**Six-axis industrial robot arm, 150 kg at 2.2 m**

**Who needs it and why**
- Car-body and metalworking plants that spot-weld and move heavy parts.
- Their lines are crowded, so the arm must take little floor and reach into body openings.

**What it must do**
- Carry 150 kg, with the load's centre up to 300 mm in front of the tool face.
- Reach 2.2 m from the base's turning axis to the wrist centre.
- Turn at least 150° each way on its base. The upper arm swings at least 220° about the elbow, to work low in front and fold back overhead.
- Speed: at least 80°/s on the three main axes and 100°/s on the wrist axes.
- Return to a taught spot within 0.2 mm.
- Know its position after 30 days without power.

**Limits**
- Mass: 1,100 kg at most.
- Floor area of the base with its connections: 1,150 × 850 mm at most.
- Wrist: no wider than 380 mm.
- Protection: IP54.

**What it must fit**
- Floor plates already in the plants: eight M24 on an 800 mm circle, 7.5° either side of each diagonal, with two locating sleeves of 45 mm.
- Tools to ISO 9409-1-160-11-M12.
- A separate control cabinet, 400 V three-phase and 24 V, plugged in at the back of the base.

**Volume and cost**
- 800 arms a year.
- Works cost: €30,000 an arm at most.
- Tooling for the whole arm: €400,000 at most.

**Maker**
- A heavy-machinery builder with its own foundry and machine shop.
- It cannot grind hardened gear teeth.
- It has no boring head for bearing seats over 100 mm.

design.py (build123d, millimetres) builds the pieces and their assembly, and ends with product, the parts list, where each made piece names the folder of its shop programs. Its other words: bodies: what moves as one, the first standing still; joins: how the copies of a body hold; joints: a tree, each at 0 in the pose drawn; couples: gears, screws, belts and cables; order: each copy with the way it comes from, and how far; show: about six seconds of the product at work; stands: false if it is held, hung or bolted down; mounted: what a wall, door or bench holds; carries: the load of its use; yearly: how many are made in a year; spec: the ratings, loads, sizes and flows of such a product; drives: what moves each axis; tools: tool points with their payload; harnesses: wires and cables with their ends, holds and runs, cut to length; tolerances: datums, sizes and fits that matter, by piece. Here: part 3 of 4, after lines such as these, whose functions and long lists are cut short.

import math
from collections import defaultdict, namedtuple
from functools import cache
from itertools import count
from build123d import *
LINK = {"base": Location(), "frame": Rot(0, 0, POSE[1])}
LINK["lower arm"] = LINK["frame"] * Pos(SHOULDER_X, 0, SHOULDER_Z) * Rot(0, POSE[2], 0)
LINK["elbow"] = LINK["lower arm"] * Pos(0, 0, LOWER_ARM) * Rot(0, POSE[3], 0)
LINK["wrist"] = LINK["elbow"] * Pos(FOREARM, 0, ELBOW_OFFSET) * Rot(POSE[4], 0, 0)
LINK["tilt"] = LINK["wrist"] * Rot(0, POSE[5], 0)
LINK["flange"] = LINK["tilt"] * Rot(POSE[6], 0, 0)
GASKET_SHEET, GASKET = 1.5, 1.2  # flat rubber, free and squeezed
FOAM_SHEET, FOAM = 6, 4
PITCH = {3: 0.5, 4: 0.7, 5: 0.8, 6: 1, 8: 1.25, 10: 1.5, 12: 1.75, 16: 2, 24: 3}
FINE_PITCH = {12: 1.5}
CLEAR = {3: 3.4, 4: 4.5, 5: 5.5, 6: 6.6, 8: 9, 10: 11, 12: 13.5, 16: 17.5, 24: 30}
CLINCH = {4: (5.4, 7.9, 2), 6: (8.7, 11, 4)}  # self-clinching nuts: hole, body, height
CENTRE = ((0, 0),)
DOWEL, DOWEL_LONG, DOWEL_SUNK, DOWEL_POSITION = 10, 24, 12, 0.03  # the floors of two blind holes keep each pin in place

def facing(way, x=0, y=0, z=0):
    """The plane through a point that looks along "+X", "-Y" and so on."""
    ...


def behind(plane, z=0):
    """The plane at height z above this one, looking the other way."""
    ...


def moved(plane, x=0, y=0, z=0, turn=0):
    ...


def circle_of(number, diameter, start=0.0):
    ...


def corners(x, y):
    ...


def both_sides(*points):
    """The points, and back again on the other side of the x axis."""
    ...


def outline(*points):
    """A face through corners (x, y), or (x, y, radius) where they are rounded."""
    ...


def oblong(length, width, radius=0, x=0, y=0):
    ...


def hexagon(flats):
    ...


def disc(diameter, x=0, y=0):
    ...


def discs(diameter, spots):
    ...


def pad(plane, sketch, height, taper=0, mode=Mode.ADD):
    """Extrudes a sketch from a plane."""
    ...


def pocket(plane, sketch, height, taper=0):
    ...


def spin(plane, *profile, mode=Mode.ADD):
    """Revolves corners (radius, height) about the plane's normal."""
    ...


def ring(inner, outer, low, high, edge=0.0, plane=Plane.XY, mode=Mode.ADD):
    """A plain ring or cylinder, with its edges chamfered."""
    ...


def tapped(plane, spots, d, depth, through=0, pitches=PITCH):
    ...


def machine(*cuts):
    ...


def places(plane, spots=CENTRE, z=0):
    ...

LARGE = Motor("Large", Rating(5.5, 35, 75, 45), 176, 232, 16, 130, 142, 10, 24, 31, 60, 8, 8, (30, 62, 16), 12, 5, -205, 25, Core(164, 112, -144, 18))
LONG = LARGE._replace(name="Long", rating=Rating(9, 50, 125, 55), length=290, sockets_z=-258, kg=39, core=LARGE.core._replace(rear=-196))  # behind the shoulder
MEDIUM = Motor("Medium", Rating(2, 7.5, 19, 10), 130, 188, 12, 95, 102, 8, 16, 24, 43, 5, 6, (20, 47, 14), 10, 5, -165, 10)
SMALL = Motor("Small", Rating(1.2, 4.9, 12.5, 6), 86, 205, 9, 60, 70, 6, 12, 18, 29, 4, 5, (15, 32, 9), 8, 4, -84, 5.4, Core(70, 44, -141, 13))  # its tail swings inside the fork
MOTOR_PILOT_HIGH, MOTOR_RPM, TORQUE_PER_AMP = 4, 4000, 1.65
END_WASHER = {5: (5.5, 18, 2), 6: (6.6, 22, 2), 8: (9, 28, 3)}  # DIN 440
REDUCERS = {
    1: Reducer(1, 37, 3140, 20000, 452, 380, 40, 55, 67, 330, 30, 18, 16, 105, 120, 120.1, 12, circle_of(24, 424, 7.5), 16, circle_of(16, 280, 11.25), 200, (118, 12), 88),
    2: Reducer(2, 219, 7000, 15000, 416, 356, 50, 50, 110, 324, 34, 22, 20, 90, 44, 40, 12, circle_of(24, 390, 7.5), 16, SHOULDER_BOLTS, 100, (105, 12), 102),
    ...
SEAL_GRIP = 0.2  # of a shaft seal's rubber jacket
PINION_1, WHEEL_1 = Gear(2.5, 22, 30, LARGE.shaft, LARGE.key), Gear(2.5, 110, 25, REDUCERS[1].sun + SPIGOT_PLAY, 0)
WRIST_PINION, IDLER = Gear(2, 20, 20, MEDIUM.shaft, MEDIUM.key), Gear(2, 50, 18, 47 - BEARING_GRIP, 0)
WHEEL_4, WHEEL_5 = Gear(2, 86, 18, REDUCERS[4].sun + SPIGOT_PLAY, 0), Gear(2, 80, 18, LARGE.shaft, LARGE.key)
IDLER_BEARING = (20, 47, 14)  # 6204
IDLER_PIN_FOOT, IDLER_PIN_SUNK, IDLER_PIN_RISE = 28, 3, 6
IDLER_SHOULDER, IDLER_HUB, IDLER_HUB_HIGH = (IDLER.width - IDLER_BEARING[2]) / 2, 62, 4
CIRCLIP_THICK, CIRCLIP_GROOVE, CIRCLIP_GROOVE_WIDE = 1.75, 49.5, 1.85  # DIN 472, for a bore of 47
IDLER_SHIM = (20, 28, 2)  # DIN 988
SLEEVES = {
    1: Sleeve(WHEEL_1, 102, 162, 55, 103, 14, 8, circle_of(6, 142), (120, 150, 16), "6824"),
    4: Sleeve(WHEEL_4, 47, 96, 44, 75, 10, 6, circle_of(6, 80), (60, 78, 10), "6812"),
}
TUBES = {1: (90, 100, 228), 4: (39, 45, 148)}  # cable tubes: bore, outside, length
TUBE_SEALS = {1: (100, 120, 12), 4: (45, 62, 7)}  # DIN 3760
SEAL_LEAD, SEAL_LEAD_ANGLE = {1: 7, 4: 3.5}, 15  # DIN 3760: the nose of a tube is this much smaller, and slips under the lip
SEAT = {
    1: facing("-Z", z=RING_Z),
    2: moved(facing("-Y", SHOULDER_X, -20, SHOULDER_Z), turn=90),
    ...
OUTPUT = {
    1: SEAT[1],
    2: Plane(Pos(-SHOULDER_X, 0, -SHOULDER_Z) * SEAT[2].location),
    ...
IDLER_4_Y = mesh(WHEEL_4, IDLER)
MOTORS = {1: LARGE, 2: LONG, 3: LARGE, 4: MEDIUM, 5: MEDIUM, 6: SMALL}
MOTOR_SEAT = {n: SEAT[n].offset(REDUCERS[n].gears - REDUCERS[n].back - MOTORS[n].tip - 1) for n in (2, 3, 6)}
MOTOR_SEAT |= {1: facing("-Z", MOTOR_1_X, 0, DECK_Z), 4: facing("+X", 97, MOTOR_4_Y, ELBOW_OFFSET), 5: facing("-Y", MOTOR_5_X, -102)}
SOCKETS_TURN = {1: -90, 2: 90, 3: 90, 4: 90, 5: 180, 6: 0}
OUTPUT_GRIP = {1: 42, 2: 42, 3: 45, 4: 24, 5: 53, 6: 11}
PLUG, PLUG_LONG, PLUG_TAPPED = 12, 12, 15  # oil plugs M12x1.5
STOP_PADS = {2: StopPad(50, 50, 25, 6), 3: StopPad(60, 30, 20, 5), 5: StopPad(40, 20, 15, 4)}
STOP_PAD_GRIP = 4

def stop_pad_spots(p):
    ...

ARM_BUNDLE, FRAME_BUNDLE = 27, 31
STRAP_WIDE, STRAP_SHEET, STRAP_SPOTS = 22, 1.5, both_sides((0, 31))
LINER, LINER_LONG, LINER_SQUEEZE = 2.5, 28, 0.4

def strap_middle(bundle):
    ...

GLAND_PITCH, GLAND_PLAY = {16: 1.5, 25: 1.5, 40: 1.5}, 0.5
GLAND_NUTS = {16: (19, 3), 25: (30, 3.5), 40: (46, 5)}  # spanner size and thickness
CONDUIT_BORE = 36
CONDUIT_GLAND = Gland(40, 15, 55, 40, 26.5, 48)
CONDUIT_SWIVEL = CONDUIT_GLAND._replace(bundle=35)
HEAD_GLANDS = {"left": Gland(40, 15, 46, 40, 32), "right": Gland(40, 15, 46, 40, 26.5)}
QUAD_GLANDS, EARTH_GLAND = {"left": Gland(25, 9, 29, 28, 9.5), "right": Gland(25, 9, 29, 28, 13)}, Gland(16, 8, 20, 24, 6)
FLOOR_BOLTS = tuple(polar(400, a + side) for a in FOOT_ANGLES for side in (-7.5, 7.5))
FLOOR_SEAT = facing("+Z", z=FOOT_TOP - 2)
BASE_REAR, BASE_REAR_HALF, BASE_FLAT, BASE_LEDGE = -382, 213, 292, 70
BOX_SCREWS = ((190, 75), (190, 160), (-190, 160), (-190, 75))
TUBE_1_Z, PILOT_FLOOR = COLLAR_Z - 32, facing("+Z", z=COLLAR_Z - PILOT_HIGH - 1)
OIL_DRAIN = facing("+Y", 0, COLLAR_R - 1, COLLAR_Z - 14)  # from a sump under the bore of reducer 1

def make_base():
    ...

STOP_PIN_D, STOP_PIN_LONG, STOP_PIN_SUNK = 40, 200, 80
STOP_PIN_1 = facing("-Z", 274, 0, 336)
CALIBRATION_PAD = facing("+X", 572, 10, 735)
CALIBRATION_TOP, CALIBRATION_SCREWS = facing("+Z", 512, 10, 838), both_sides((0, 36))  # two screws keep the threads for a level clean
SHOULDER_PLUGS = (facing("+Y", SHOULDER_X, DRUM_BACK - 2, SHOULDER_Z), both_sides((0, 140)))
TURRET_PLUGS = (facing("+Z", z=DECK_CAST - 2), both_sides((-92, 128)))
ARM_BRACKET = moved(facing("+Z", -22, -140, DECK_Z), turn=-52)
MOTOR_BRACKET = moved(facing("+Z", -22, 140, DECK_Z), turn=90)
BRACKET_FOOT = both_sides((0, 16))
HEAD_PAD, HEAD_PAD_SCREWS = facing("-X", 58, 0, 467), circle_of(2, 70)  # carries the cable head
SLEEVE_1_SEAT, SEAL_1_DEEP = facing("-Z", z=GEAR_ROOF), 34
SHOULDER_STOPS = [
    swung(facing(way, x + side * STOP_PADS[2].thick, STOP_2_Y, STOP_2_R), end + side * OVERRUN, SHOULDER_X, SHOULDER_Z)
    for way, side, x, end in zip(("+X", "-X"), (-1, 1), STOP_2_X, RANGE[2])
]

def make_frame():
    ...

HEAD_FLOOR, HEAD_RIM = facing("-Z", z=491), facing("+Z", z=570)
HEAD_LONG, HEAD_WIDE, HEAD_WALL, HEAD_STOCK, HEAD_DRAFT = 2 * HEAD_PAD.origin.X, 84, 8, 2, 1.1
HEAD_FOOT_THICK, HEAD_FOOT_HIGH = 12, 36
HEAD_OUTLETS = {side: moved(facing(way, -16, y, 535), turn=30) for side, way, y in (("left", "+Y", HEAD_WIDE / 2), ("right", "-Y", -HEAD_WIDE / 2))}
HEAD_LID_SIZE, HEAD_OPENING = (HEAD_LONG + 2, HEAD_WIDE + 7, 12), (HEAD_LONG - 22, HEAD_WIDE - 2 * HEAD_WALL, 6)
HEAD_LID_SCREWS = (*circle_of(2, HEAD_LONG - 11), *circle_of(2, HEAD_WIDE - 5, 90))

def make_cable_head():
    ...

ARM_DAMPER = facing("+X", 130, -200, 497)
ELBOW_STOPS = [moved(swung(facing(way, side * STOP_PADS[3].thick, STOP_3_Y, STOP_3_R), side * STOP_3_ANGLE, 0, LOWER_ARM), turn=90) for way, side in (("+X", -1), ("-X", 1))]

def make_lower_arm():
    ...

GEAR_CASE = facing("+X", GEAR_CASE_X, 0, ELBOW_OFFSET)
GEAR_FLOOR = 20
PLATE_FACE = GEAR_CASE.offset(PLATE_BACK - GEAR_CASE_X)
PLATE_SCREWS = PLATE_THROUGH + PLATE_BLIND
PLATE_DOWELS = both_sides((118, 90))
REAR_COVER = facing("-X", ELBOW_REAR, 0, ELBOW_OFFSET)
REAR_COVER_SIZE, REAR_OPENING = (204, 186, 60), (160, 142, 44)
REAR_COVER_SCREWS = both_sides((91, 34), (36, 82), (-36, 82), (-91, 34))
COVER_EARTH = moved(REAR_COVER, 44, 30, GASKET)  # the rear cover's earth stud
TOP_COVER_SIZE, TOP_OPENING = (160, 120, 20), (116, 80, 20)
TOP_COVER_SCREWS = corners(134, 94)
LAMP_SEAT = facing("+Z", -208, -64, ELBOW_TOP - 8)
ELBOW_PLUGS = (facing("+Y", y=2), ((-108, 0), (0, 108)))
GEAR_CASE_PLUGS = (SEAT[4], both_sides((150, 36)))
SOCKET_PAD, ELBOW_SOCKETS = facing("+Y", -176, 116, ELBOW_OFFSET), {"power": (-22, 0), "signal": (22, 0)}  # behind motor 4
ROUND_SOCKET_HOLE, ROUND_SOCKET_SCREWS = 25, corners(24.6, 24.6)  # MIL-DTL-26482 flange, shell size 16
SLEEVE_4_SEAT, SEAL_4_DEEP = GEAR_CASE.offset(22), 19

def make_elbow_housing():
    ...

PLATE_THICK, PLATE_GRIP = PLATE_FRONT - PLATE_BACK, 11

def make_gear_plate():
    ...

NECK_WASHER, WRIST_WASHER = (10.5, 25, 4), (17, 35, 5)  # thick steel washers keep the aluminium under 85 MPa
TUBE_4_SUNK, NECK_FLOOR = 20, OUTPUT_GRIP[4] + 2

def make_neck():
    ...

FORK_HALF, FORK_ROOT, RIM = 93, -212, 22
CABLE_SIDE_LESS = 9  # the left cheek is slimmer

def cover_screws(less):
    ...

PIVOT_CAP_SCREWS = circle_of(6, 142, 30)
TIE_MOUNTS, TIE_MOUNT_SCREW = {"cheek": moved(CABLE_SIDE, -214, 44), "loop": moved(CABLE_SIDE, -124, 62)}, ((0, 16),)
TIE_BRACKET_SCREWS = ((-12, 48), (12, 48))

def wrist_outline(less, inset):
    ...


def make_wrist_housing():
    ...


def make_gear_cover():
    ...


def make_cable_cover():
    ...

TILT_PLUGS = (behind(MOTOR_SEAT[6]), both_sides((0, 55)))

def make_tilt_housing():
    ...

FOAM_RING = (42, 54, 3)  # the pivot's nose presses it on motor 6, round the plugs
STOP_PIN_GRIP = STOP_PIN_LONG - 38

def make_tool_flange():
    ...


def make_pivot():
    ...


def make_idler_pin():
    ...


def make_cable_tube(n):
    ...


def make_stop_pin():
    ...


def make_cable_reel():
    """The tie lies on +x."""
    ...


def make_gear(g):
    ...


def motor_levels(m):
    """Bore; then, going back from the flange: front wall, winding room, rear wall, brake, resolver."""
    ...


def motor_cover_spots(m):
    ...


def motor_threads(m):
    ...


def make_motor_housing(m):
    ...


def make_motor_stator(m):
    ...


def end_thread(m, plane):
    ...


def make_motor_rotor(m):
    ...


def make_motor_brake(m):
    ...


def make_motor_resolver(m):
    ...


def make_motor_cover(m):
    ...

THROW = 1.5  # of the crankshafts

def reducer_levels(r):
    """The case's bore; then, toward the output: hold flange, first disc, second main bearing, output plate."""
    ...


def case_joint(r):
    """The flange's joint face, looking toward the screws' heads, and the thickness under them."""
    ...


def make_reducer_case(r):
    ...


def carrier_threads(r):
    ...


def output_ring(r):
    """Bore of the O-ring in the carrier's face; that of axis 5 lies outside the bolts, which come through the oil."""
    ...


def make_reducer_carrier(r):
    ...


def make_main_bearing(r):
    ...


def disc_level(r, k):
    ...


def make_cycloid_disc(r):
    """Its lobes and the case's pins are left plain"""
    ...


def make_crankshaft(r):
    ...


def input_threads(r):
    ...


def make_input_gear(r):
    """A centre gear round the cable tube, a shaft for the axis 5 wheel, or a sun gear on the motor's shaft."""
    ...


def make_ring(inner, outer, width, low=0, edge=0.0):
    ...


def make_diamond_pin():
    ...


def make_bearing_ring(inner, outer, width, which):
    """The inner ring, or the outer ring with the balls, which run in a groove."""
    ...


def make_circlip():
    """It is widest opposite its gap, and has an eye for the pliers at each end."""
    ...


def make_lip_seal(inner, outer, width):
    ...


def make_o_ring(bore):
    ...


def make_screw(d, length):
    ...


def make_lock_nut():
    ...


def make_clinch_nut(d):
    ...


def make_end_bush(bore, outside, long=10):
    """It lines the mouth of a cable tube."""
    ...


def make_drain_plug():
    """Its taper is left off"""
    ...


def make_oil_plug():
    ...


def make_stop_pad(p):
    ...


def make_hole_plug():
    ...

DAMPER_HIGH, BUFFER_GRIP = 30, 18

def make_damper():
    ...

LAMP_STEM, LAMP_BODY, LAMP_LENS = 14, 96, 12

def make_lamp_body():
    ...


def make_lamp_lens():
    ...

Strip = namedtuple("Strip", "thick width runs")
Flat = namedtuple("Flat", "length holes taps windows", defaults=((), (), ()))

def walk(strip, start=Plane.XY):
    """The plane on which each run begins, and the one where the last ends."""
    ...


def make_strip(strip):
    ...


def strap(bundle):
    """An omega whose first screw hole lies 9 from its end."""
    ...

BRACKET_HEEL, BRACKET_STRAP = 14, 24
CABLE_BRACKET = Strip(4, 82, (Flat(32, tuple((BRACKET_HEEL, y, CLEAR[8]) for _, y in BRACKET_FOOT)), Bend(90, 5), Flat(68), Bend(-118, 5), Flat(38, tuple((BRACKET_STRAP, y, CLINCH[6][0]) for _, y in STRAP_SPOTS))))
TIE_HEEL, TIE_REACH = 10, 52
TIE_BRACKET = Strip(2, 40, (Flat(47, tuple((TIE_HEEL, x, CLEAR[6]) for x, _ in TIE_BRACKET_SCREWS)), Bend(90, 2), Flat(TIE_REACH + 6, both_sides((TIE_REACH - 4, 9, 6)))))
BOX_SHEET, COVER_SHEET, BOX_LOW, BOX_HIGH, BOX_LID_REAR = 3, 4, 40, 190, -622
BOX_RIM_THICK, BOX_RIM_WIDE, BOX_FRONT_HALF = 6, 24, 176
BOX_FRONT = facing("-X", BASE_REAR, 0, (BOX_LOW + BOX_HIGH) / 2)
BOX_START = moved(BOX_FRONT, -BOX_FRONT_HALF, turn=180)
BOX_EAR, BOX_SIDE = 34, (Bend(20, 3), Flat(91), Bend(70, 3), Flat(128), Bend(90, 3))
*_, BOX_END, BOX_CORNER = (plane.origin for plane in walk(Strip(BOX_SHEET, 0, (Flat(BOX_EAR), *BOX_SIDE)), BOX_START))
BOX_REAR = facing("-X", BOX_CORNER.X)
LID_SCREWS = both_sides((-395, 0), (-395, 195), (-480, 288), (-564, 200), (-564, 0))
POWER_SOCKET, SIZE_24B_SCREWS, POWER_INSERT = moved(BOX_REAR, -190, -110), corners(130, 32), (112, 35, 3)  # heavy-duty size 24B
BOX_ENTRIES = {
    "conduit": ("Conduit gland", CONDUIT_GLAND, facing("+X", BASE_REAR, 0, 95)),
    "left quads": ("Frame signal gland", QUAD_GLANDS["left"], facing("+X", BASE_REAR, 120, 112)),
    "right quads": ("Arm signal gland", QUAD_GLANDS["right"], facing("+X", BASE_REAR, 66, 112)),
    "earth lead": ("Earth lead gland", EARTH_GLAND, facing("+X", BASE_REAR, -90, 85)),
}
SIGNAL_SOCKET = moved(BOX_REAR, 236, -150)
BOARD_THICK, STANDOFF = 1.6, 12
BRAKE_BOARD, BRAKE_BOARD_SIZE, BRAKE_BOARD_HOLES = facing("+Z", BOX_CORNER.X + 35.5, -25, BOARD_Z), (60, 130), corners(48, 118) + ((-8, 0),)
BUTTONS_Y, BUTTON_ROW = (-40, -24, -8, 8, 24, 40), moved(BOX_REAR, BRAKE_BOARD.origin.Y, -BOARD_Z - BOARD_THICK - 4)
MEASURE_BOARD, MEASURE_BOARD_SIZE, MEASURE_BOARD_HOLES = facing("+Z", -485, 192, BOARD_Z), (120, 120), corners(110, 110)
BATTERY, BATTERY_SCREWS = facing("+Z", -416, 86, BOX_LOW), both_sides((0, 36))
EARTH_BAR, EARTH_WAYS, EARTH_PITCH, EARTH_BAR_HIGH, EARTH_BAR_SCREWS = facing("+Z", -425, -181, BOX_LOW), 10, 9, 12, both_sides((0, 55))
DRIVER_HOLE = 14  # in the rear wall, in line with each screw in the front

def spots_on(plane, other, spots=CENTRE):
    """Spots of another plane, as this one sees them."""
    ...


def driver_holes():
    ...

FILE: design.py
def box_wall():
    def on_rear(plane, spots, size):
        return tuple((*spot, size) for spot in spots_on(facing("+X", *BOX_CORNER), plane, spots))

    holes = on_rear(BUTTON_ROW, [(y, 0) for y in BUTTONS_Y], 10) + on_rear(SIGNAL_SOCKET, CENTRE, ROUND_SOCKET_HOLE) + on_rear(POWER_SOCKET, SIZE_24B_SCREWS, CLINCH[4][0])
    holes += on_rear(BOX_REAR, driver_holes(), DRIVER_HOLE)
    rear = Flat(-2 * BOX_CORNER.Y, holes, on_rear(SIGNAL_SOCKET, ROUND_SOCKET_SCREWS, 3), ((*POWER_INSERT, *on_rear(POWER_SOCKET, CENTRE, 0)[0][:2]),))
    ear = [(y - BOX_FRONT_HALF, z - BOX_START.origin.Z, CLEAR[8]) for y, z in BOX_SCREWS if y > 0]
    return Strip(BOX_SHEET, BOX_HIGH - BOX_LOW, (Flat(BOX_EAR, ear), *BOX_SIDE, rear, *reversed(BOX_SIDE), Flat(BOX_EAR, [(BOX_EAR - x, y, d) for x, y, d in ear])))


# Flat pieces: a face, a thickness and tapped holes
Plate = namedtuple("Plate", "face thick taps", defaults=((),))


def pierced(face, *openings):
    return face.cut(*openings).face()


def box_plan(rear, inset=0):
    """The wall's outside seen from above, drawn in by inset, and with its rear edge at this x."""
    slant, end = BOX_SIDE[0], BOX_END.Y + inset
    knee = -BOX_FRONT_HALF - BOX_EAR - (slant.radius + BOX_SHEET - inset) * math.tan(math.radians(slant.angle / 2))
    shoulder = BASE_REAR - inset - (knee - end) * math.tan(math.radians(slant.angle))
    return outline(*both_sides((rear, end, 6), (shoulder, end, 6), (BASE_REAR - inset, knee, 6)))


def rim_band():
    return pierced(box_plan(BOX_CORNER.X + BOX_SHEET - BOX_RIM_WIDE), box_plan(BOX_CORNER.X + BOX_SHEET, BOX_RIM_WIDE))


def box_rim():
    return Plate(rim_band(), BOX_RIM_THICK, ((LID_SCREWS, 5),))


def lid_gasket():
    return Plate(pierced(rim_band(), *discs(8, LID_SCREWS)), FOAM_SHEET)


def box_lid():
    edge = outline(*both_sides((BOX_LID_REAR, -268, 10), (BOX_CORNER.X - 20, -304, 10), (-412, -304, 10), (BASE_REAR - 1, -222, 3)))
    return Plate(pierced(edge, *discs(CLEAR[5], LID_SCREWS)), 2)


def box_front():
    holes = [disc(gland.thread + GLAND_PLAY, *spots_on(BOX_FRONT, plane)[0]) for _, gland, plane in BOX_ENTRIES.values()]
    return Plate(pierced(oblong(2 * BOX_FRONT_HALF, BOX_HIGH - BOX_LOW), *holes), COVER_SHEET)


def standoff_spots():
    return spots_on(Plane.XY, BRAKE_BOARD, BRAKE_BOARD_HOLES) + spots_on(Plane.XY, MEASURE_BOARD, MEASURE_BOARD_HOLES)


def box_floor():
    taps = (spots_on(Plane.XY, BATTERY, BATTERY_SCREWS), 3), (spots_on(Plane.XY, EARTH_BAR, EARTH_BAR_SCREWS), 5)
    return Plate(pierced(box_plan(BOX_CORNER.X), *discs(4.2, standoff_spots())), BOX_SHEET, taps)


def button_membrane():
    return Plate(oblong(110, 26, 5), GASKET_SHEET)


def rear_cover():
    return Plate(pierced(oblong(*REAR_COVER_SIZE), *discs(CLEAR[6], REAR_COVER_SCREWS), *discs(6, [*TIE_BRACKET_SCREWS, *spots_on(REAR_COVER, COVER_EARTH)])), COVER_SHEET)


def top_cover():
    return Plate(pierced(oblong(*TOP_COVER_SIZE), *discs(CLEAR[6], TOP_COVER_SCREWS)), COVER_SHEET)


def calibration_cover():
    grid = [(x, y) for x in range(-26, 27, 13) for y in range(-26, 27, 13) if (x + y) % 2 == 0]
    return Plate(pierced(oblong(90, 78, 6), *discs(CLEAR[5], corners(74, 62)), *discs(11, grid)), 2)


def bearing_cap():
    return Plate(pierced(disc(158), disc(116), *discs(CLEAR[6], PIVOT_CAP_SCREWS)), COVER_SHEET)


def head_lid():
    return Plate(pierced(oblong(*HEAD_LID_SIZE), *discs(CLEAR[4], HEAD_LID_SCREWS)), COVER_SHEET)


def head_gasket():
    return Plate(pierced(head_lid().face, oblong(*HEAD_OPENING)), GASKET_SHEET)


def rear_gasket():
    return Plate(pierced(oblong(*REAR_COVER_SIZE), oblong(*REAR_OPENING), *discs(CLEAR[6], REAR_COVER_SCREWS)), GASKET_SHEET)


def top_gasket():
    return Plate(pierced(oblong(*TOP_COVER_SIZE), oblong(*TOP_OPENING), *discs(CLEAR[6], TOP_COVER_SCREWS)), GASKET_SHEET)


def wrist_gasket(less):
    return Plate(pierced(wrist_outline(less, 0.5), wrist_outline(less, RIM - 1), *discs(CLEAR[6], cover_screws(less))), GASKET_SHEET)


def motor_gasket(m):
    return Plate(pierced(disc(m.side + 1), disc(motor_levels(m)[0] - 2), *discs(CLEAR[m.cover_screw], motor_cover_spots(m))), GASKET_SHEET)


def plate_taps(plate):
    return [tapped(facing("+Z", z=plate.thick), spots, d, plate.thick + 2) for spots, d in plate.taps]


def make_plate(plate):
    with BuildPart() as piece:
        pad(Plane.XY, plate.face, plate.thick)
        machine(*plate_taps(plate))
    return piece.part


# ---------------------------------------------------------------- electric parts

RESOLVER_PLUGS, RESOLVER_PLUGS_Y = ((40.5, 10), (3, 11), (-37.5, 12)), -43  # place, and columns: no two plugs are alike


def make_board(size, holes):
    return make_plate(Plate(pierced(oblong(*size), *discs(3.2, holes)), BOARD_THICK))


POWER_INSERT_DEEP, ROUND_SOCKET_HIGH, ROUND_SOCKET_DEEP = 14, 22, 10


def make_power_socket():
    with BuildPart() as socket:
        pad(Plane.XY, pierced(oblong(140, 45, 4), *discs(CLEAR[4], SIZE_24B_SCREWS)), 4)
        pad(Plane.XY, oblong(120, 43, 5), 29)
        pad(facing("-Z"), oblong(POWER_INSERT[0] - 1, POWER_INSERT[1] - 1, 3), POWER_INSERT_DEEP)
        pocket(Plane.XY.offset(14), oblong(112, 36, 3), 15)
    return socket.part


def make_round_socket():
    with BuildPart() as socket:
        pad(Plane.XY, pierced(oblong(31, 31, 3), *discs(CLEAR[3], ROUND_SOCKET_SCREWS)), 3)
        ring(0, 22.2, -ROUND_SOCKET_DEEP, 10)
        ring(22, 25.4, 0, ROUND_SOCKET_HIGH)
        ring(0, 18, 0, ROUND_SOCKET_HIGH)
    return socket.part


def make_gland(g):
    """Its seal has a hole for each cable, and is drawn closed on their bundle"""
    cap, collar = g.flats / 2, g.high / 4
    with BuildPart() as gland:
        ring(0, g.thread, -g.long, collar + 3, 0.5)
        pad(Plane.XY, hexagon(g.flats), collar)
        pad(Plane.XY.offset(collar + 2), hexagon(g.flats), collar)
        spin(Plane.XY, (0, 2 * collar), (cap - 0.5, 2 * collar), (cap - 0.5, g.high, 2 if g.socket else 6), (0, g.high))
        ring(0, g.bundle, -g.long, g.high, mode=Mode.SUBTRACT)
        if g.socket:
            ring(0, g.socket, collar + 4, g.high, mode=Mode.SUBTRACT)
    return gland.part


def make_gland_nut(d, flats, thick):
    return make_plate(Plate(pierced(hexagon(flats), disc(d)), thick))


def make_battery():
    with BuildPart() as pack:
        pad(Plane.XY, pierced(oblong(20, 84, 5), *discs(CLEAR[3], BATTERY_SCREWS)), 3)
        pad(Plane.XY, oblong(36, 60, 4), 20)
    return pack.part


def make_earth_bar():
    """Its clamp screws are left off"""
    with BuildPart() as bar:
        pad(Plane.XY, pierced(oblong(12, 2 * EARTH_BAR_SCREWS[0][1] + 12, 2), *discs(CLEAR[5], EARTH_BAR_SCREWS)), 3)
        pad(Plane.XY, oblong(12, EARTH_WAYS * EARTH_PITCH + 4), EARTH_BAR_HIGH)
        pocket(Plane.XY.offset(3), discs(6, [(0, EARTH_PITCH * (k - (EARTH_WAYS - 1) / 2)) for k in range(EARTH_WAYS)]), EARTH_BAR_HIGH)
    return bar.part


def make_tie_mount():
    with BuildPart() as mount:
        pad(Plane.XY, pierced(oblong(15, 34, 3, 0, 8), *discs(CLEAR[6], TIE_MOUNT_SCREW)), 3)
        pad(Plane.XY, oblong(15, 14), 7)
        pocket(facing("-Y", 0, 7, 4), oblong(6, 2), 14)
    return mount.part


# ---------------------------------------------------------------- parts list

ORANGE, BLACK, ZINC = "#ea6a2e paint", "blackened steel", "zinc steel"
IRON, A356, ALLOY_STEEL, SHEET, NBR = "ductile iron", "aluminium A356", "alloy steel 42CrMo4", "mild steel S235", "rubber NBR"
Piece = namedtuple("Piece", "entry maker sizes")
PIECES = {}


def made(name, material, finish, maker, *sizes):
    PIECES[name] = Piece({"folder": name.lower().replace(" ", "_"), "material": material, "finish": finish}, maker, sizes)


def bought(name, sold_as, finish, maker, *sizes, **words):
    PIECES[name] = Piece({"bought": sold_as, "finish": finish, **words}, maker, sizes)
    return name


def threads(cuts):
    ends = [(cut, place.position, (place * Pos(0, 0, -cut.depth)).position) for cut in cuts for place in places(cut.plane, cut.spots)]
    return [{"male": False, "d": cut.d, "pitch": cut.pitch, "from": list(start), "to": list(end)} for cut, start, end in ends]


def stud(d, length, pitches=PITCH):
    return [{"male": True, "d": d, "pitch": pitches[d], "from": [0, 0, 0], "to": [0, 0, -length]}]


# The iron is EN-GJS-500-7. The aluminium is A356-T6, heat treated at the foundry; its bolt seats are wide enough for the metal as cast
made("Base", IRON, ORANGE, make_base)
made("Frame", IRON, ORANGE, make_frame)
made("Lower arm", IRON, ORANGE, make_lower_arm)
made("Elbow housing", IRON, ORANGE, make_elbow_housing)
made("Gear case plate", IRON, ORANGE, make_gear_plate)
made("Neck", A356, ORANGE, make_neck)
made("Wrist housing", A356, ORANGE, make_wrist_housing)
made("Wrist gear cover", A356, ORANGE, make_gear_cover)
made("Wrist cable cover", A356, ORANGE, make_cable_cover)
made("Tilt housing", IRON, ORANGE, make_tilt_housing)
made("Cable head", A356, ORANGE, make_cable_head)
made("Cable head lid", SHEET, ORANGE, lambda: make_plate(head_lid()))
made("Cable head gasket", NBR, "black rubber", lambda: make_plate(head_gasket()))
made("Axis 5 cable reel", "PA6", "black plastic", make_cable_reel)
made("Tool flange", ALLOY_STEEL, BLACK, make_tool_flange)
made("Hollow pivot", "steel C45", "steel", make_pivot)
made("Idler pin", "steel C45", "steel", make_idler_pin)
made("Axis 1 cable tube", "structural steel S355", "steel", make_cable_tube, 1)
made("Axis 4 cable tube", "structural steel S355", "steel", make_cable_tube, 4)
made("Axis 1 stop pin", "structural steel S355", ORANGE, make_stop_pin)
made("Axis 1 pinion", ALLOY_STEEL, "steel", make_gear, PINION_1)
made("Axis 1 wheel", ALLOY_STEEL, "steel", make_gear, WHEEL_1)
made("Wrist pinion", ALLOY_STEEL, "steel", make_gear, WRIST_PINION)
made("Idler gear", ALLOY_STEEL, "steel", make_gear, IDLER)
made("Axis 4 wheel", ALLOY_STEEL, "steel", make_gear, WHEEL_4)
made("Axis 5 wheel", ALLOY_STEEL, "steel", make_gear, WHEEL_5)
made("Box wall", SHEET, ZINC, lambda: make_strip(box_wall()))
made("Box front", SHEET, ZINC, lambda: make_plate(box_front()))
made("Box floor", SHEET, ZINC, lambda: make_plate(box_floor()))
made("Box rim", SHEET, ZINC, lambda: make_plate(box_rim()))
made("Box lid", "galvanised steel DX51D", ZINC, lambda: make_plate(box_lid()))
made("Lid gasket", "foam", "black rubber", lambda: make_plate(lid_gasket()))  # closed-cell CR
made("Button membrane", NBR, "black rubber", lambda: make_plate(button_membrane()))
made("Elbow rear cover", SHEET, ORANGE, lambda: make_plate(rear_cover()))
made("Elbow top cover", SHEET, ORANGE, lambda: make_plate(top_cover()))
made("Calibration cover", SHEET, ORANGE, lambda: make_plate(calibration_cover()))
made("Bearing cap", SHEET, ZINC, lambda: make_plate(bearing_cap()))
made("Cable bracket", SHEET, ORANGE, make_strip, CABLE_BRACKET)
made("Tie bracket", SHEET, ZINC, make_strip, TIE_BRACKET)
STRAPS = {ARM_BUNDLE: "Arm cable strap", FRAME_BUNDLE: "Frame cable strap"}
for bundle, name in STRAPS.items():
    made(name, "steel DC01", ORANGE, make_strip, strap(bundle))
    bought(f"{name} liner", f"slit rubber sleeve {bundle}x{LINER}, {LINER_LONG} long", "black rubber", make_ring, bundle, bundle + 2 * LINER, LINER_LONG, 0, 1, material=NBR)
made("Rear cover gasket", NBR, "black rubber", lambda: make_plate(rear_gasket()))
made("Top cover gasket", NBR, "black rubber", lambda: make_plate(top_gasket()))
made("Gear cover gasket", NBR, "black rubber", lambda: make_plate(wrist_gasket(0)))
made("Cable cover gasket", NBR, "black rubber", lambda: make_plate(wrist_gasket(CABLE_SIDE_LESS)))
made("Measurement board", "FR4", "green plastic", make_board, MEASURE_BOARD_SIZE, MEASURE_BOARD_HOLES)
made("Brake release board", "FR4", "green plastic", make_board, BRAKE_BOARD_SIZE, BRAKE_BOARD_HOLES)

for m in (LARGE, LONG, MEDIUM, SMALL):
    kw, torque, peak, brake = m.rating
    unit, grams = f"AC servo motor {m.side} mm, 400 V {kw} kW, stall torque {torque} Nm, peak {peak} Nm, to {MOTOR_RPM} rpm, with 24 V {brake} Nm brake, resolver, thermistor and shaft seal", 1000 * m.kg
    bought(f"{m.name} motor housing", unit, ORANGE, make_motor_housing, m, grams=0.30 * grams, material="aluminium", threads=threads(motor_threads(m)))
    bought(f"{m.name} motor stator", unit, "copper", make_motor_stator, m, grams=0.34 * grams)
    bought(f"{m.name} motor rotor", unit, "steel", make_motor_rotor, m, grams=0.20 * grams, material="steel", threads=threads([end_thread(m, Plane.XY.offset(m.tip))]))
    bought(f"{m.name} motor bearing", unit, "steel", make_ring, *m.bearing, grams=0.01 * grams)
    bought(f"{m.name} motor brake", unit, BLACK, make_motor_brake, m, grams=0.125 * grams)
    bought(f"{m.name} motor resolver", unit, "brass", make_motor_resolver, m, grams=0.015 * grams)
FRAME_SIZES = {m.side: m for m in (LARGE, MEDIUM, SMALL)}
for m in FRAME_SIZES.values():
    made(f"{m.name} motor cover", A356, ORANGE, make_motor_cover, m)
    made(f"{m.name} motor gasket", NBR, "black rubber", lambda m: make_plate(motor_gasket(m)), m)

for n, r in REDUCERS.items():
    unit, grams = f"cycloidal reducer {r.od} mm, {r.rated} Nm, ratio {r.ratio}, with angular {'roller' if n == 4 else 'ball'} main bearings for a tilting moment of {r.moment} Nm", 1000 * r.kg
    bought(f"Reducer {n} case", unit, ORANGE, make_reducer_case, r, grams=0.34 * grams, material="steel")
    bought(f"Reducer {n} carrier", unit, "steel", make_reducer_carrier, r, grams=0.35 * grams, material="steel", threads=threads(carrier_threads(r)))
    bought(f"Reducer {n} main bearing", unit, "chrome", make_main_bearing, r, material="bearing steel 100Cr6")
    bought(f"Reducer {n} cycloid disc", unit, BLACK, make_cycloid_disc, r, grams=0.07 * grams)
    bought(f"Reducer {n} crankshaft", unit, "steel", make_crankshaft, r, material="steel")
    bought(f"Reducer {n} input gear", unit, "steel", make_input_gear, r, material="steel", threads=threads(input_threads(r)))
    bought(f"Reducer {n} oil seal", unit, "black rubber", make_lip_seal, r.hub, r.hub + 8, 6, grams=r.hub // 4, material="rubber FKM")

TOOTHED_WASHER, RING_TERMINAL = (6.4, 11, 0.7), 1
FLOOR_WASHER = 8
FLOOR_BOLT_LONG = FLOOR_SEAT.origin.Z + FLOOR_WASHER  # the part in the foundation is left off
bought("Floor bolt", "socket cap screw M24x100, class 8.8", BLACK, make_screw, 24, FLOOR_BOLT_LONG, material="steel")
bought("Floor washer", "thick washer DIN 7989 M24", ZINC, make_ring, 26, 44, FLOOR_WASHER, material="steel")
bought("Wrist washer", "hardened washer DIN 6340 M16", ORANGE, make_ring, *WRIST_WASHER, material="steel")
bought("Neck washer", "thick washer DIN 7349 M10, 300 HV", BLACK, make_ring, *NECK_WASHER, material="steel")
bought("Idler circlip", f"internal circlip DIN 472 {IDLER_BEARING[1]}x{CIRCLIP_THICK}", BLACK, make_circlip, material="spring steel", flexible=True)
bought("Idler shim", "supporting washer DIN 988 S {}x{}x{}".format(*IDLER_SHIM), BLACK, make_ring, IDLER_SHIM[0] + 0.1, *IDLER_SHIM[1:], material="steel")
bought("Sealing washer", "bonded seal washer M8", ZINC, make_ring, 8.7, 14, 1, material="steel")
bought("Lock nut", "ISO7040 M6", ZINC, make_lock_nut)
bought("Clinch stud", "STUD M6x16", ZINC, make_ring, 0, 6, 16)
for d in CLINCH:
    bought(f"Clinch nut M{d}", f"CLINCH M{d}", ZINC, make_clinch_nut, d)
bought("Lid spacer", f"spacer sleeve 5.3x8x{FOAM}", ZINC, make_ring, 5.3, 8, FOAM, material="steel")
bought("Dowel", f"ISO2338 {DOWEL}x{DOWEL_LONG}", "steel", make_ring, 0, DOWEL + 0.01, DOWEL_LONG, 0, 1)  # m6
bought("Diamond pin", f"hardened diamond locating pin {DOWEL}x{DOWEL_LONG}, shank p6, head f6", "steel", make_diamond_pin, material="steel")
bought("Oil plug", "sealing screw plug M12x1.5 with bonded seal", ORANGE, make_oil_plug, material="steel", threads=stud(PLUG, PLUG_LONG, FINE_PITCH))
bought("Drain plug", "taper plug DIN 906 M12x1.5", ORANGE, make_drain_plug, material="steel", threads=stud(PLUG, 10, FINE_PITCH))
for n, finish, grams in ((2, "black rubber", 140), (3, "#e07a35 rubber", 80), (5, "black rubber", 30)):
    bought(f"Axis {n} stop pad", "polyurethane block buffer {}x{}x{} on a steel plate".format(*STOP_PADS[n]), finish, make_stop_pad, STOP_PADS[n], grams=grams)
bought("Arm damper", f"polyurethane block buffer 50x62x{DAMPER_HIGH} with steel insert", "black rubber", make_damper, grams=120)
bought("Signal lamp body", "signal lamp 24 V 2 W, amber, on a sealed M16 stem with an M8 socket", "light grey plastic", make_lamp_body, grams=140, threads=stud(16, LAMP_STEM))
bought("Signal lamp lens", "signal lamp 24 V 2 W, amber, on a sealed M16 stem with an M8 socket", "#f6dfa0 plastic", make_lamp_lens, grams=10)
bought("Power socket", "heavy-duty bulkhead socket 24B with gasket, IP65, 500 V, 12 contacts 40 A, 12 contacts 16 A and a leading earth contact", "grey paint", make_power_socket, grams=320)
bought("Power bulkhead socket", "bayonet flange socket, shell 16, with gasket, IP67, 19 crimp contacts, 500 V 5 A", "nickel", make_round_socket, grams=45)
bought("Signal bulkhead socket", "bayonet flange socket, shell 16, with gasket, IP67, 26 gilt crimp contacts", "nickel", make_round_socket, grams=45)
bought("Backup battery", "lithium battery pack 7.2 V 2.6 Ah in a plastic case, fused, with leads", "blue plastic", make_battery, grams=60)
for name, gland, finish, sold_as in (
    ("Conduit gland", CONDUIT_GLAND, "nickel", f"EMC barrier gland for screened conduit {CONDUIT_BORE}, its neck filled with resin round the cores"),
    ("Conduit swivel", CONDUIT_SWIVEL, "nickel", f"EMC swivel gland for screened conduit {CONDUIT_BORE}"),
    ("Left head gland", HEAD_GLANDS["left"], ORANGE, "EMC multiple cable gland for screened cables of 13 and 18"),
    ("Right head gland", HEAD_GLANDS["right"], ORANGE, "EMC multiple cable gland for screened cables of 9.5, 12.5 and 13"),
    ("Frame signal gland", QUAD_GLANDS["left"], "nickel", "multiple cable gland for four cables of 3.6"),
    ("Arm signal gland", QUAD_GLANDS["right"], "nickel", "multiple cable gland for eight cables of 3.6"),
    ("Earth lead gland", EARTH_GLAND, "nickel", "cable gland for one cable of 4.5 to 10"),
):
    bought(name, f"{sold_as}, M{gland.thread}x1.5, with O-ring, IP66", finish, make_gland, gland, material="brass", grams=gland.thread**2 // 8, threads=stud(gland.thread, gland.long, GLAND_PITCH))
for d, (flats, thick) in GLAND_NUTS.items():
    through = tapped(facing("-Z"), CENTRE, d, thick, pitches=GLAND_PITCH)
    bought(f"Gland nut M{d}", f"gland lock nut M{d}x1.5 with cutting teeth", "nickel", make_gland_nut, d, flats, thick, material="brass", threads=threads([through]))
bought("Toothed washer", "toothed lock washer DIN 6797 A M6", ZINC, make_ring, *TOOTHED_WASHER, material="spring steel")
bought("Earth bar", f"brass earth terminal bar, {EARTH_WAYS} ways to 16 mm2", "brass", make_earth_bar, grams=85)
bought("Hole plug", f"rubber blanking plug for a {DRIVER_HOLE} mm hole", "black rubber", make_hole_plug, material=NBR)
bought("Foam ring", "self-adhesive foam rubber ring {}x{}x{}".format(*FOAM_RING), "black rubber", make_ring, *FOAM_RING, material="foam")
for n, (bore, outside, _) in TUBES.items():
    bought(f"Axis {n} end bush", f"ribbed edge bush for a tube of {bore} bore", "black plastic", make_end_bush, bore, outside - SEAL_LEAD[n], material="PA6")
bought("Neck bush", f"long ribbed edge bush for a tube of {TUBES[4][0]} bore", "black plastic", make_end_bush, TUBES[4][0], 54, 20, material="PA6")
TUBE_LINER_FROM, TUBE_LINER_LONG, TUBE_LINER_WALL, TUBE_LINER_GRIP = 14, 124, 3, 0.15  # between the two bushes
bought("Axis 4 tube liner", f"polyethylene tube {TUBES[4][0]}x{TUBE_LINER_WALL}, cut to {TUBE_LINER_LONG}", "white plastic", make_ring, TUBES[4][0] - 2 * TUBE_LINER_WALL, TUBES[4][0] + TUBE_LINER_GRIP, TUBE_LINER_LONG, 0, 1, material="HDPE")
bought("Standoff", f"STANDOFF M3x{STANDOFF}", ZINC, make_ring, 3, 4.2, STANDOFF)
bought("Tie mount", "screw-on cable tie mount M6", "black plastic", make_tie_mount, material="PA6", grams=3)

# ---------------------------------------------------------------- placing, in the order of assembly

# Every screw goes in with medium threadlocker, which also seals the threads that end in oil or in the weather
# Screws of reducers are class 12.9, on degreased faces: M8 37 Nm, M10 73, M12 128, M16 318. In aluminium they get M8 28, M10 55, and the wrist's M16 160
# The metal joints of the gear case plate, the neck's front and the hollow pivot get anaerobic flange sealant
COPIES, BODIES, JOINS, PLACE = defaultdict(list), defaultdict(list), [], {}
NAMED = {}  # copies that joints, drives and harnesses refer to
CASE_LINK = {1: "frame", 2: "frame", 3: "elbow", 4: "elbow", 5: "wrist", 6: "tilt"}
OUTPUT_LINK = {1: "base", 2: "lower arm", 3: "lower arm", 4: "wrist", 5: "tilt", 6: "flange"}
SCREW_LENGTHS = (6, 8, 10, 12, 16, 20, 25, 30, 35, 40, 45, 50, 55, 60, 65, 70, 80, 90, 100, 110, 120, 130, 140, 160, 180)


def place(piece, link, plane=Plane.XY, spots=CENTRE, body=None, **joins):
    """Sets copies of a piece on a link, and gives their names. joins: the copy that each is pressed, glued or welded to."""
    names = []
    for location in places(plane, spots):
        COPIES[piece].append(LINK[link] * location)
        names.append(f"{piece}-{len(COPIES[piece])}")
        PLACE[names[-1]] = Plane(COPIES[piece][-1])
    BODIES[body or link] += names
    JOINS.extend([name, other, how] for name in names for how, other in joins.items() if other)
    return names


def world(link, plane):
    return Plane(LINK[link] * plane.location)


def put(names, travel=40, way=1):
    """A step: the copies come down their own z axis, or up it."""
    return {"put": names, "from": list(PLACE[names[0]].z_dir * way), "travel": travel}


def put_group(name, steps, link, plane, travel):
    """Builds the steps aside, and brings the whole down a plane's normal."""
    return [{"group": name, "steps": [{"put": steps[0]["put"]}, *steps[1:]]}, {"put": [f"@{name}"], "from": list(world(link, plane).z_dir), "travel": travel}]


def screws(link, plane, spots, d, grip, thread, body=None, bright=False):
    """The longest stock screws that go through grip and no more than thread into the plane."""
    length = max(size for size in SCREW_LENGTHS if size <= grip + thread)
    finish = BLACK if body or d < 5 else ZINC if bright or link == "base" else ORANGE
    name = f"{'Painted screw' if finish == ORANGE else 'Screw'} M{d}x{length}"
    bought(name, f"ISO4762 M{d}x{length}", finish, make_screw, d, length)
    return put(place(name, link, plane.offset(grip), spots, body), length + 5)


def o_ring(link, plane, bore):
    return put(place(bought(f"O-ring {bore}x2.5", f"ORING {bore}x2.5", "black rubber", make_o_ring, bore, material=NBR), link, plane.offset(1)))


def output_o_ring(n):
    """Where the reducer comes last it is laid on the seat, elsewhere into the carrier's groove."""
    r = REDUCERS[n]
    return o_ring(OUTPUT_LINK[n], behind(OUTPUT[n], r.out) if n in (1, 5) else OUTPUT[n].offset(r.out - 2), output_ring(r))


def ball_bearing(number, sizes, link, plane, inner, outer, way=1):
    """inner and outer: the body of each ring, and the copy that it is pressed on or into."""
    names = []
    for which, (body, seat) in (("inner", inner), ("outer", outer)):
        piece = bought(f"Bearing {number} {which} ring", f"deep groove ball bearing {number}, {sizes[0]}x{sizes[1]}x{sizes[2]}", "chrome", make_bearing_ring, *sizes, which, material="bearing steel 100Cr6")
        names += place(piece, link, plane, body=body, press=seat)
    return put(names, 80, way)


def tube_seal(n, plane, housing):
    size, (inner, outer, width) = "x".join(map(str, TUBE_SEALS[n])), TUBE_SEALS[n]
    return put(place(bought(f"Shaft seal {size}", f"radial shaft seal DIN 3760 {size}", "black rubber", make_lip_seal, inner, outer + SEAL_GRIP, width, material="rubber FKM"), CASE_LINK[n], plane, press=housing))


def end_screw(link, plane, d, body, through=0):
    """A washer and a centre screw on a shaft's end."""
    washer = bought(f"End washer M{d}", f"washer DIN 440 M{d}", BLACK, make_ring, *END_WASHER[d], material="steel")
    return [put(place(washer, link, plane, body=body)), screws(link, plane.offset(-through), CENTRE, d, END_WASHER[d][2] + through, 2 * d, body)]


def cover(link, plane, gasket, piece, spots, d, grip):
    return [put(place(gasket, link, plane)), put(place(piece, link, plane.offset(GASKET)), 60), screws(link, plane, spots, d, GASKET + grip, 2 * d)]


def dowels(link, plane, spots, housing):
    """A round dowel, and a diamond pin that is free along the line between the two."""
    (x, y), (u, v) = spots
    diamond = moved(plane, u, v, -DOWEL_SUNK, math.degrees(math.atan2(v - y, u - x)))
    return put(place("Dowel", link, moved(plane, x, y, -DOWEL_SUNK), press=housing) + place("Diamond pin", link, diamond, press=housing))


def oil_plugs(link, plane, spots):
    return put(place("Oil plug", link, plane, spots), 15)


def cable_strap(key, link, plane, bundle, thread):
    NAMED[key] = place(f"{STRAPS[bundle]} liner", link, Plane(plane.location * facing("+X", -LINER_LONG / 2, 0, strap_middle(bundle)).location))[0]
    omega = put(place(STRAPS[bundle], link, moved(plane, 0, -STRAP_SPOTS[0][1] - 9, turn=90)), bundle + 10)
    return [omega | {"put": [NAMED[key]]}, omega, screws(link, plane, STRAP_SPOTS, 6, STRAP_SHEET, thread)]


def input_body(n):
    return f"wheel {n}" if n in (1, 4, 5) else f"rotor {n}"


def reducer(n):
    r, link, seat, output = REDUCERS[n], CASE_LINK[n], SEAT[n], OUTPUT_LINK[n]
    _, _, low, high, _ = reducer_levels(r)
    names = place(f"Reducer {n} case", link, seat) + place(f"Reducer {n} carrier", output, OUTPUT[n])
    names += place(f"Reducer {n} oil seal", link, behind(seat, r.out - 3))
    for k, side in enumerate((THROW, -THROW)):
        names += place(f"Reducer {n} main bearing", link, (behind(seat, low), seat.offset(high))[k])
        names += place(f"Reducer {n} cycloid disc", output, moved(OUTPUT[n], side, 0, disc_level(r, k)))
    names += place(f"Reducer {n} crankshaft", output, OUTPUT[n], circle_of(3, 2 * r.crank))
    return names + place(f"Reducer {n} input gear", link, seat, body=input_body(n))


def fit_reducer(n, thread):
    r, link = REDUCERS[n], CASE_LINK[n]
    joint, grip = case_joint(r)
    joint = Plane(SEAT[n].location * joint.location)
    steps = [o_ring(link, joint, r.body + 3)]
    if n in SLEEVES:
        s, flange = SLEEVES[n], behind(SEAT[n], -SLEEVES[n].seat)
        wheel = [put(place(f"Axis {n} wheel", link, flange, body=input_body(n)), 60), screws(link, flange, s.spots, s.screw, s.web, s.seat - r.back - 3, input_body(n))]
        bearing = ball_bearing(s.bearing_name, s.bearing, link, SEAT[n].offset(-s.end), (input_body(n), f"Reducer {n} input gear-1"), (link, None), -1)
        steps += put_group(f"reducer {n}", [put(reducer(n)), *wheel, bearing], link, joint, 130)
    else:
        steps.append(put(reducer(n), 100, -1 if n == 5 else 1))
    return [*steps, screws(link, joint, r.case_spots, r.case_screw, grip, thread)]


def output_screws(n, thread, washer=0):
    r = REDUCERS[n]
    plane = behind(OUTPUT[n], r.out) if n == 5 else OUTPUT[n].offset(r.out)
    return screws(OUTPUT_LINK[n], plane, r.out_spots, r.out_screw, OUTPUT_GRIP[n] + washer, thread, None if n in (2, 3) else OUTPUT_LINK[n])


def motor_plane(n):
    return moved(MOTOR_SEAT[n], turn=SOCKETS_TURN[n])


def fit_motor(n, pinion=None, turn=0):
    """The motor goes in with its pinion, or with its shaft into the reducer's sun gear."""
    m, link, plane, rotor = MOTORS[n], CASE_LINK[n], motor_plane(n), f"rotor {n}"
    _, front, _, wall, _, _ = motor_levels(m)
    shaft = moved(MOTOR_SEAT[n], turn=turn)
    for part in ("housing", "stator", "brake", "resolver"):
        NAMED[part, n] = place(f"{m.name} motor {part}", link, plane)[0]
    NAMED["rotor", n] = place(f"{m.name} motor rotor", link, shaft, body=rotor)[0]
    unit = [NAMED[part, n] for part in ("housing", "stator", "rotor", "brake", "resolver")]
    unit += [name for z in (front, wall) for name in place(f"{m.name} motor bearing", link, plane.offset(z))]
    lock = end_screw(link, shaft.offset(m.tip + (1 if pinion else 0.5)), m.end_screw, rotor)
    steps = [o_ring(link, behind(plane), m.pilot + 4)]
    if pinion:
        NAMED["pinion", n] = place(pinion, link, shaft.offset(m.collar), body=rotor)[0]
        steps += put_group(f"motor {n}", [put(unit), put([NAMED["pinion", n]]), *lock], link, behind(plane), 300 if n == 5 else 80)
    else:  # the sun gear is listed with its reducer; the fitter screws it to the motor first, and it comes out with it
        steps += [put(unit, 200, -1), *lock]
    steps.append(screws(link, behind(plane), corners(m.pitch, m.pitch), m.screw, m.flange, 1.5 * m.screw + 1))
    size = FRAME_SIZES[m.side].name
    return steps + cover(link, behind(plane, -m.length), f"{size} motor gasket", f"{size} motor cover", motor_cover_spots(m), m.cover_screw, m.cover)


def fit_idler(body, link, plane, turn):
    """One screw clamps the washers, the bearing's inner ring and the pin to the housing."""
    back = IDLER_PIN_RISE + IDLER_BEARING[2]
    pin, top = place("Idler pin", link, plane), back + IDLER_SHIM[2]
    NAMED[body] = place("Idler gear", link, moved(plane, z=IDLER_PIN_RISE - IDLER_SHOULDER, turn=turn), body=body)[0]
    bearing = ball_bearing("6204", IDLER_BEARING, link, plane.offset(IDLER_PIN_RISE), (link, None), (body, NAMED[body]))
    gear = [put([NAMED[body]]), bearing, put(place("Idler circlip", link, plane.offset(back), body=body), 15)]
    return [put(pin), *put_group(body, gear, link, plane, 60), put(place("Idler shim", link, plane.offset(back))), *end_screw(link, plane.offset(top), 8, link, top)]


def fit_stop_pin():
    seat = STOP_PIN_1.offset(-STOP_PIN_SUNK)
    return [put(place("Axis 1 stop pin", "frame", seat), STOP_PIN_SUNK + 20), screws("frame", seat, CENTRE, 12, STOP_PIN_GRIP, 20)]


def fit_stop_pads(n, link, planes):
    p = STOP_PADS[n]
    return [step for plane in planes for step in (put(place(f"Axis {n} stop pad", link, plane)), screws(link, plane, stop_pad_spots(p), p.screw, STOP_PAD_GRIP, 2 * p.screw, link))]


def bracket_top(plane):
    return moved(walk(CABLE_BRACKET, moved(plane, -BRACKET_HEEL))[-2], BRACKET_STRAP, 0, CABLE_BRACKET.thick)


def tie_bracket(link, plane, way=1):
    NAMED["tie", link] = place("Tie bracket", link, moved(plane, 0, TIE_BRACKET_SCREWS[0][1] + TIE_HEEL, turn=-90))[0]
    return put([NAMED["tie", link]], TIE_REACH + 20, way)


def fit_round_socket(key, piece, link, plane):
    NAMED[key] = place(piece, link, plane)[0]
    return [put([NAMED[key]]), screws(link, plane, ROUND_SOCKET_SCREWS, 3, 3, 5)]


def fit_gland(key, piece, gland, link, plane, wall):
    NAMED[key] = place(piece, link, plane)[0]
    return [put([NAMED[key]], gland.long + 5), put(place(f"Gland nut M{gland.thread}", link, behind(plane, -wall)), gland.long - wall + 2)]


def fit_cable_head():
    link = "frame"
    head = [put(place("Cable head", link)), *fit_gland("swivel", "Conduit swivel", CONDUIT_SWIVEL, link, HEAD_FLOOR, HEAD_WALL)]
    for side, plane in HEAD_OUTLETS.items():
        head += fit_gland(f"{side} outlet", f"{side.title()} head gland", HEAD_GLANDS[side], link, plane, HEAD_WALL)
    return [*put_group("cable head", head, link, HEAD_PAD, 120), screws(link, HEAD_PAD, HEAD_PAD_SCREWS, 8, HEAD_FOOT_THICK, 16)]


def base_steps():
    """The base stands on trestles, so that the bolts of reducer 1 go in from below."""
    frame = [put(place("Frame", "frame")), tube_seal(1, SLEEVE_1_SEAT.offset(-SEAL_1_DEEP), "Frame-1"), *fit_reducer(1, 24), *fit_stop_pin()]
    return [
        {"put": place("Base", "base")},
        put(place("Drain plug", "base", OIL_DRAIN)),
        put(place("Axis 1 cable tube", "base", facing("+Z", z=TUBE_1_Z), press="Base-1")),
        output_o_ring(1),
        *put_group("frame", frame, "frame", Plane.XY, 240),
        output_screws(1, 26),
        put(place("Axis 1 end bush", "base", facing("+Z", z=TUBE_1_Z + TUBES[1][2]), press="Axis 1 cable tube-1")),
        put(place("Floor washer", "base", FLOOR_SEAT, FLOOR_BOLTS)),
        put(place("Floor bolt", "base", FLOOR_SEAT.offset(FLOOR_WASHER), FLOOR_BOLTS), 70),
    ]


def into_box(step, slide):
    """Down through the rim, and then along x into place."""
    return {"put": step["put"], "path": [[-slide, 0, 0], [0, 0, BOX_HIGH]]}


def box_steps():
    link, wall, floor = "base", "Box wall-1", "Box floor-1"
    box = [put(place("Box wall", link, BOX_START)), put(place("Box front", link, BOX_FRONT, weld=wall), 40, -1)]
    box += [put(place("Box floor", link, facing("+Z", z=BOX_LOW - BOX_SHEET), weld=wall), 40, -1), put(place("Box rim", link, facing("+Z", z=BOX_HIGH), weld=wall))]
    JOINS.extend([name, "Box front-1", "weld"] for name in (floor, "Box rim-1"))
    box.append(put(place("Clinch nut M4", link, behind(POWER_SOCKET, -BOX_SHEET), SIZE_24B_SCREWS, press=wall), 10))
    for key, (piece, gland, plane) in BOX_ENTRIES.items():
        body, nut = fit_gland(key, piece, gland, link, plane, COVER_SHEET)
        box += [body, into_box(nut, 40)]
    box += [put(place("Earth bar", link, EARTH_BAR)), screws(link, EARTH_BAR, EARTH_BAR_SCREWS, 5, 3, BOX_SHEET + 2)]
    for board, plane, holes, slide in (("Measurement board", MEASURE_BOARD, MEASURE_BOARD_HOLES, 1), ("Brake release board", BRAKE_BOARD, BRAKE_BOARD_HOLES, -8)):
        box.append(put(place("Standoff", link, plane.offset(-STANDOFF), holes, press=floor), 20, -1))
        box += [into_box(put(place(board, link, plane)), slide), screws(link, plane, holes, 3, BOARD_THICK, 7)]
    box += [into_box(put(place("Backup battery", link, BATTERY)), 12), screws(link, BATTERY, BATTERY_SCREWS, 3, 3, BOX_SHEET)]
    box += [put(place("Power socket", link, POWER_SOCKET)), screws(link, POWER_SOCKET, SIZE_24B_SCREWS, 4, 4, 6), *fit_round_socket("serial", "Signal bulkhead socket", link, SIGNAL_SOCKET)]
    box.append(put(place("Button membrane", link, BUTTON_ROW, glue=wall)))
    spots = [(y, -z) for y, z in BOX_SCREWS]
    inside = facing("-X", BASE_REAR)
    fixing = put(place("Sealing washer", link, inside.offset(BOX_SHEET), spots)), screws(link, inside, spots, 8, BOX_SHEET + 1, 14)
    return put_group("connection box", box, link, inside, 100) + [into_box(step, 40) for step in fixing]


def frame_steps():
    steps = [oil_plugs("frame", *TURRET_PLUGS), *fit_cable_head(), *fit_motor(1, "Axis 1 pinion", 180 / PINION_1.teeth)]
    for plane in (ARM_BRACKET, MOTOR_BRACKET):
        (bracket,) = place("Cable bracket", "frame", moved(plane, -BRACKET_HEEL))
        nuts = place("Clinch nut M6", "frame", behind(bracket_top(plane), -CABLE_BRACKET.thick), STRAP_SPOTS, press=bracket)
        steps += [*put_group(f"{bracket.lower()} with nuts", [put([bracket]), put(nuts, 8)], "frame", plane, 40), screws("frame", plane, BRACKET_FOOT, 8, CABLE_BRACKET.thick, 13)]
    steps += [*fit_reducer(2, 22), oil_plugs("frame", *SHOULDER_PLUGS), *fit_motor(2)]
    steps += [*fit_stop_pads(2, "frame", SHOULDER_STOPS), screws("frame", CALIBRATION_TOP, CALIBRATION_SCREWS, 6, 0, 10)]
    return [*steps, put(place("Calibration cover", "frame", CALIBRATION_PAD)), screws("frame", CALIBRATION_PAD, corners(74, 62), 5, 2, 8)]


def lower_arm_steps():
    link = "lower arm"
    arm = [put(place("Lower arm", link)), *fit_stop_pads(3, link, ELBOW_STOPS), put(place("Arm damper", link, ARM_DAMPER)), screws(link, ARM_DAMPER, CENTRE, 8, BUFFER_GRIP, 12, bright=True)]
    return [output_o_ring(2), *put_group(link, arm, link, OUTPUT[2], 100), output_screws(2, 30)]


def elbow_steps():
    link, housing = "elbow", "Elbow housing-1"
    steps = [put(place("Elbow housing", link)), *fit_reducer(3, 18), oil_plugs(link, *ELBOW_PLUGS), *fit_motor(3)]
    steps += [tube_seal(4, SLEEVE_4_SEAT.offset(-SEAL_4_DEEP), housing), *fit_idler("idler 4", link, moved(GEAR_CASE, IDLER_4_Y, 0, GEAR_FLOOR), 180 / IDLER.teeth)]
    steps += [dowels(link, PLATE_FACE, PLATE_DOWELS, housing), {"put": place("Gear case plate", link), "from": list(world(link, PLATE_FACE).z_dir), "travel": 80}]
    steps += [screws(link, PLATE_FACE, PLATE_SCREWS, 10, PLATE_GRIP, 20), *fit_reducer(4, 13), oil_plugs(link, *GEAR_CASE_PLUGS), *fit_motor(4, "Wrist pinion")]
    steps.append(put(place("Signal lamp body", link, LAMP_SEAT) + place("Signal lamp lens", link, LAMP_SEAT)))
    for use, spot in ELBOW_SOCKETS.items():
        steps += fit_round_socket(use, f"{use.title()} bulkhead socket", link, moved(SOCKET_PAD, *spot))
    return [*put_group(link, [*steps, output_o_ring(3)], link, behind(SEAT[3]), 60), output_screws(3, 22)]


def neck_steps():
    link, r = "wrist", REDUCERS[4]
    tube = behind(OUTPUT[4], r.out + TUBE_4_SUNK)
    neck = [put(place("Neck", link)), put(place("Axis 4 cable tube", link, tube, press="Neck-1")), put(place("Axis 4 end bush", link, tube.offset(TUBES[4][2]), press="Axis 4 cable tube-1"))]
    neck.append(put(place("Axis 4 tube liner", link, tube.offset(TUBE_LINER_FROM), press="Axis 4 cable tube-1"), TUBES[4][2], -1))
    neck.append(put(place("Neck bush", link, OUTPUT[4].offset(r.out + NECK_FLOOR), press="Axis 4 cable tube-1")))
    washers = put(place("Neck washer", link, OUTPUT[4].offset(r.out + OUTPUT_GRIP[4]), r.out_spots))
    return [output_o_ring(4), *put_group("neck", neck, link, OUTPUT[4], 160), washers, output_screws(4, 17, NECK_WASHER[2])]


def tilt_steps():
    steps = [put(place("Tilt housing", "tilt")), *fit_reducer(6, 14), oil_plugs("tilt", *TILT_PLUGS), *fit_motor(6)]
    return [*steps, output_o_ring(6), put(place("Tool flange", "flange", OUTPUT[6].offset(REDUCERS[6].out))), output_screws(6, 14)]
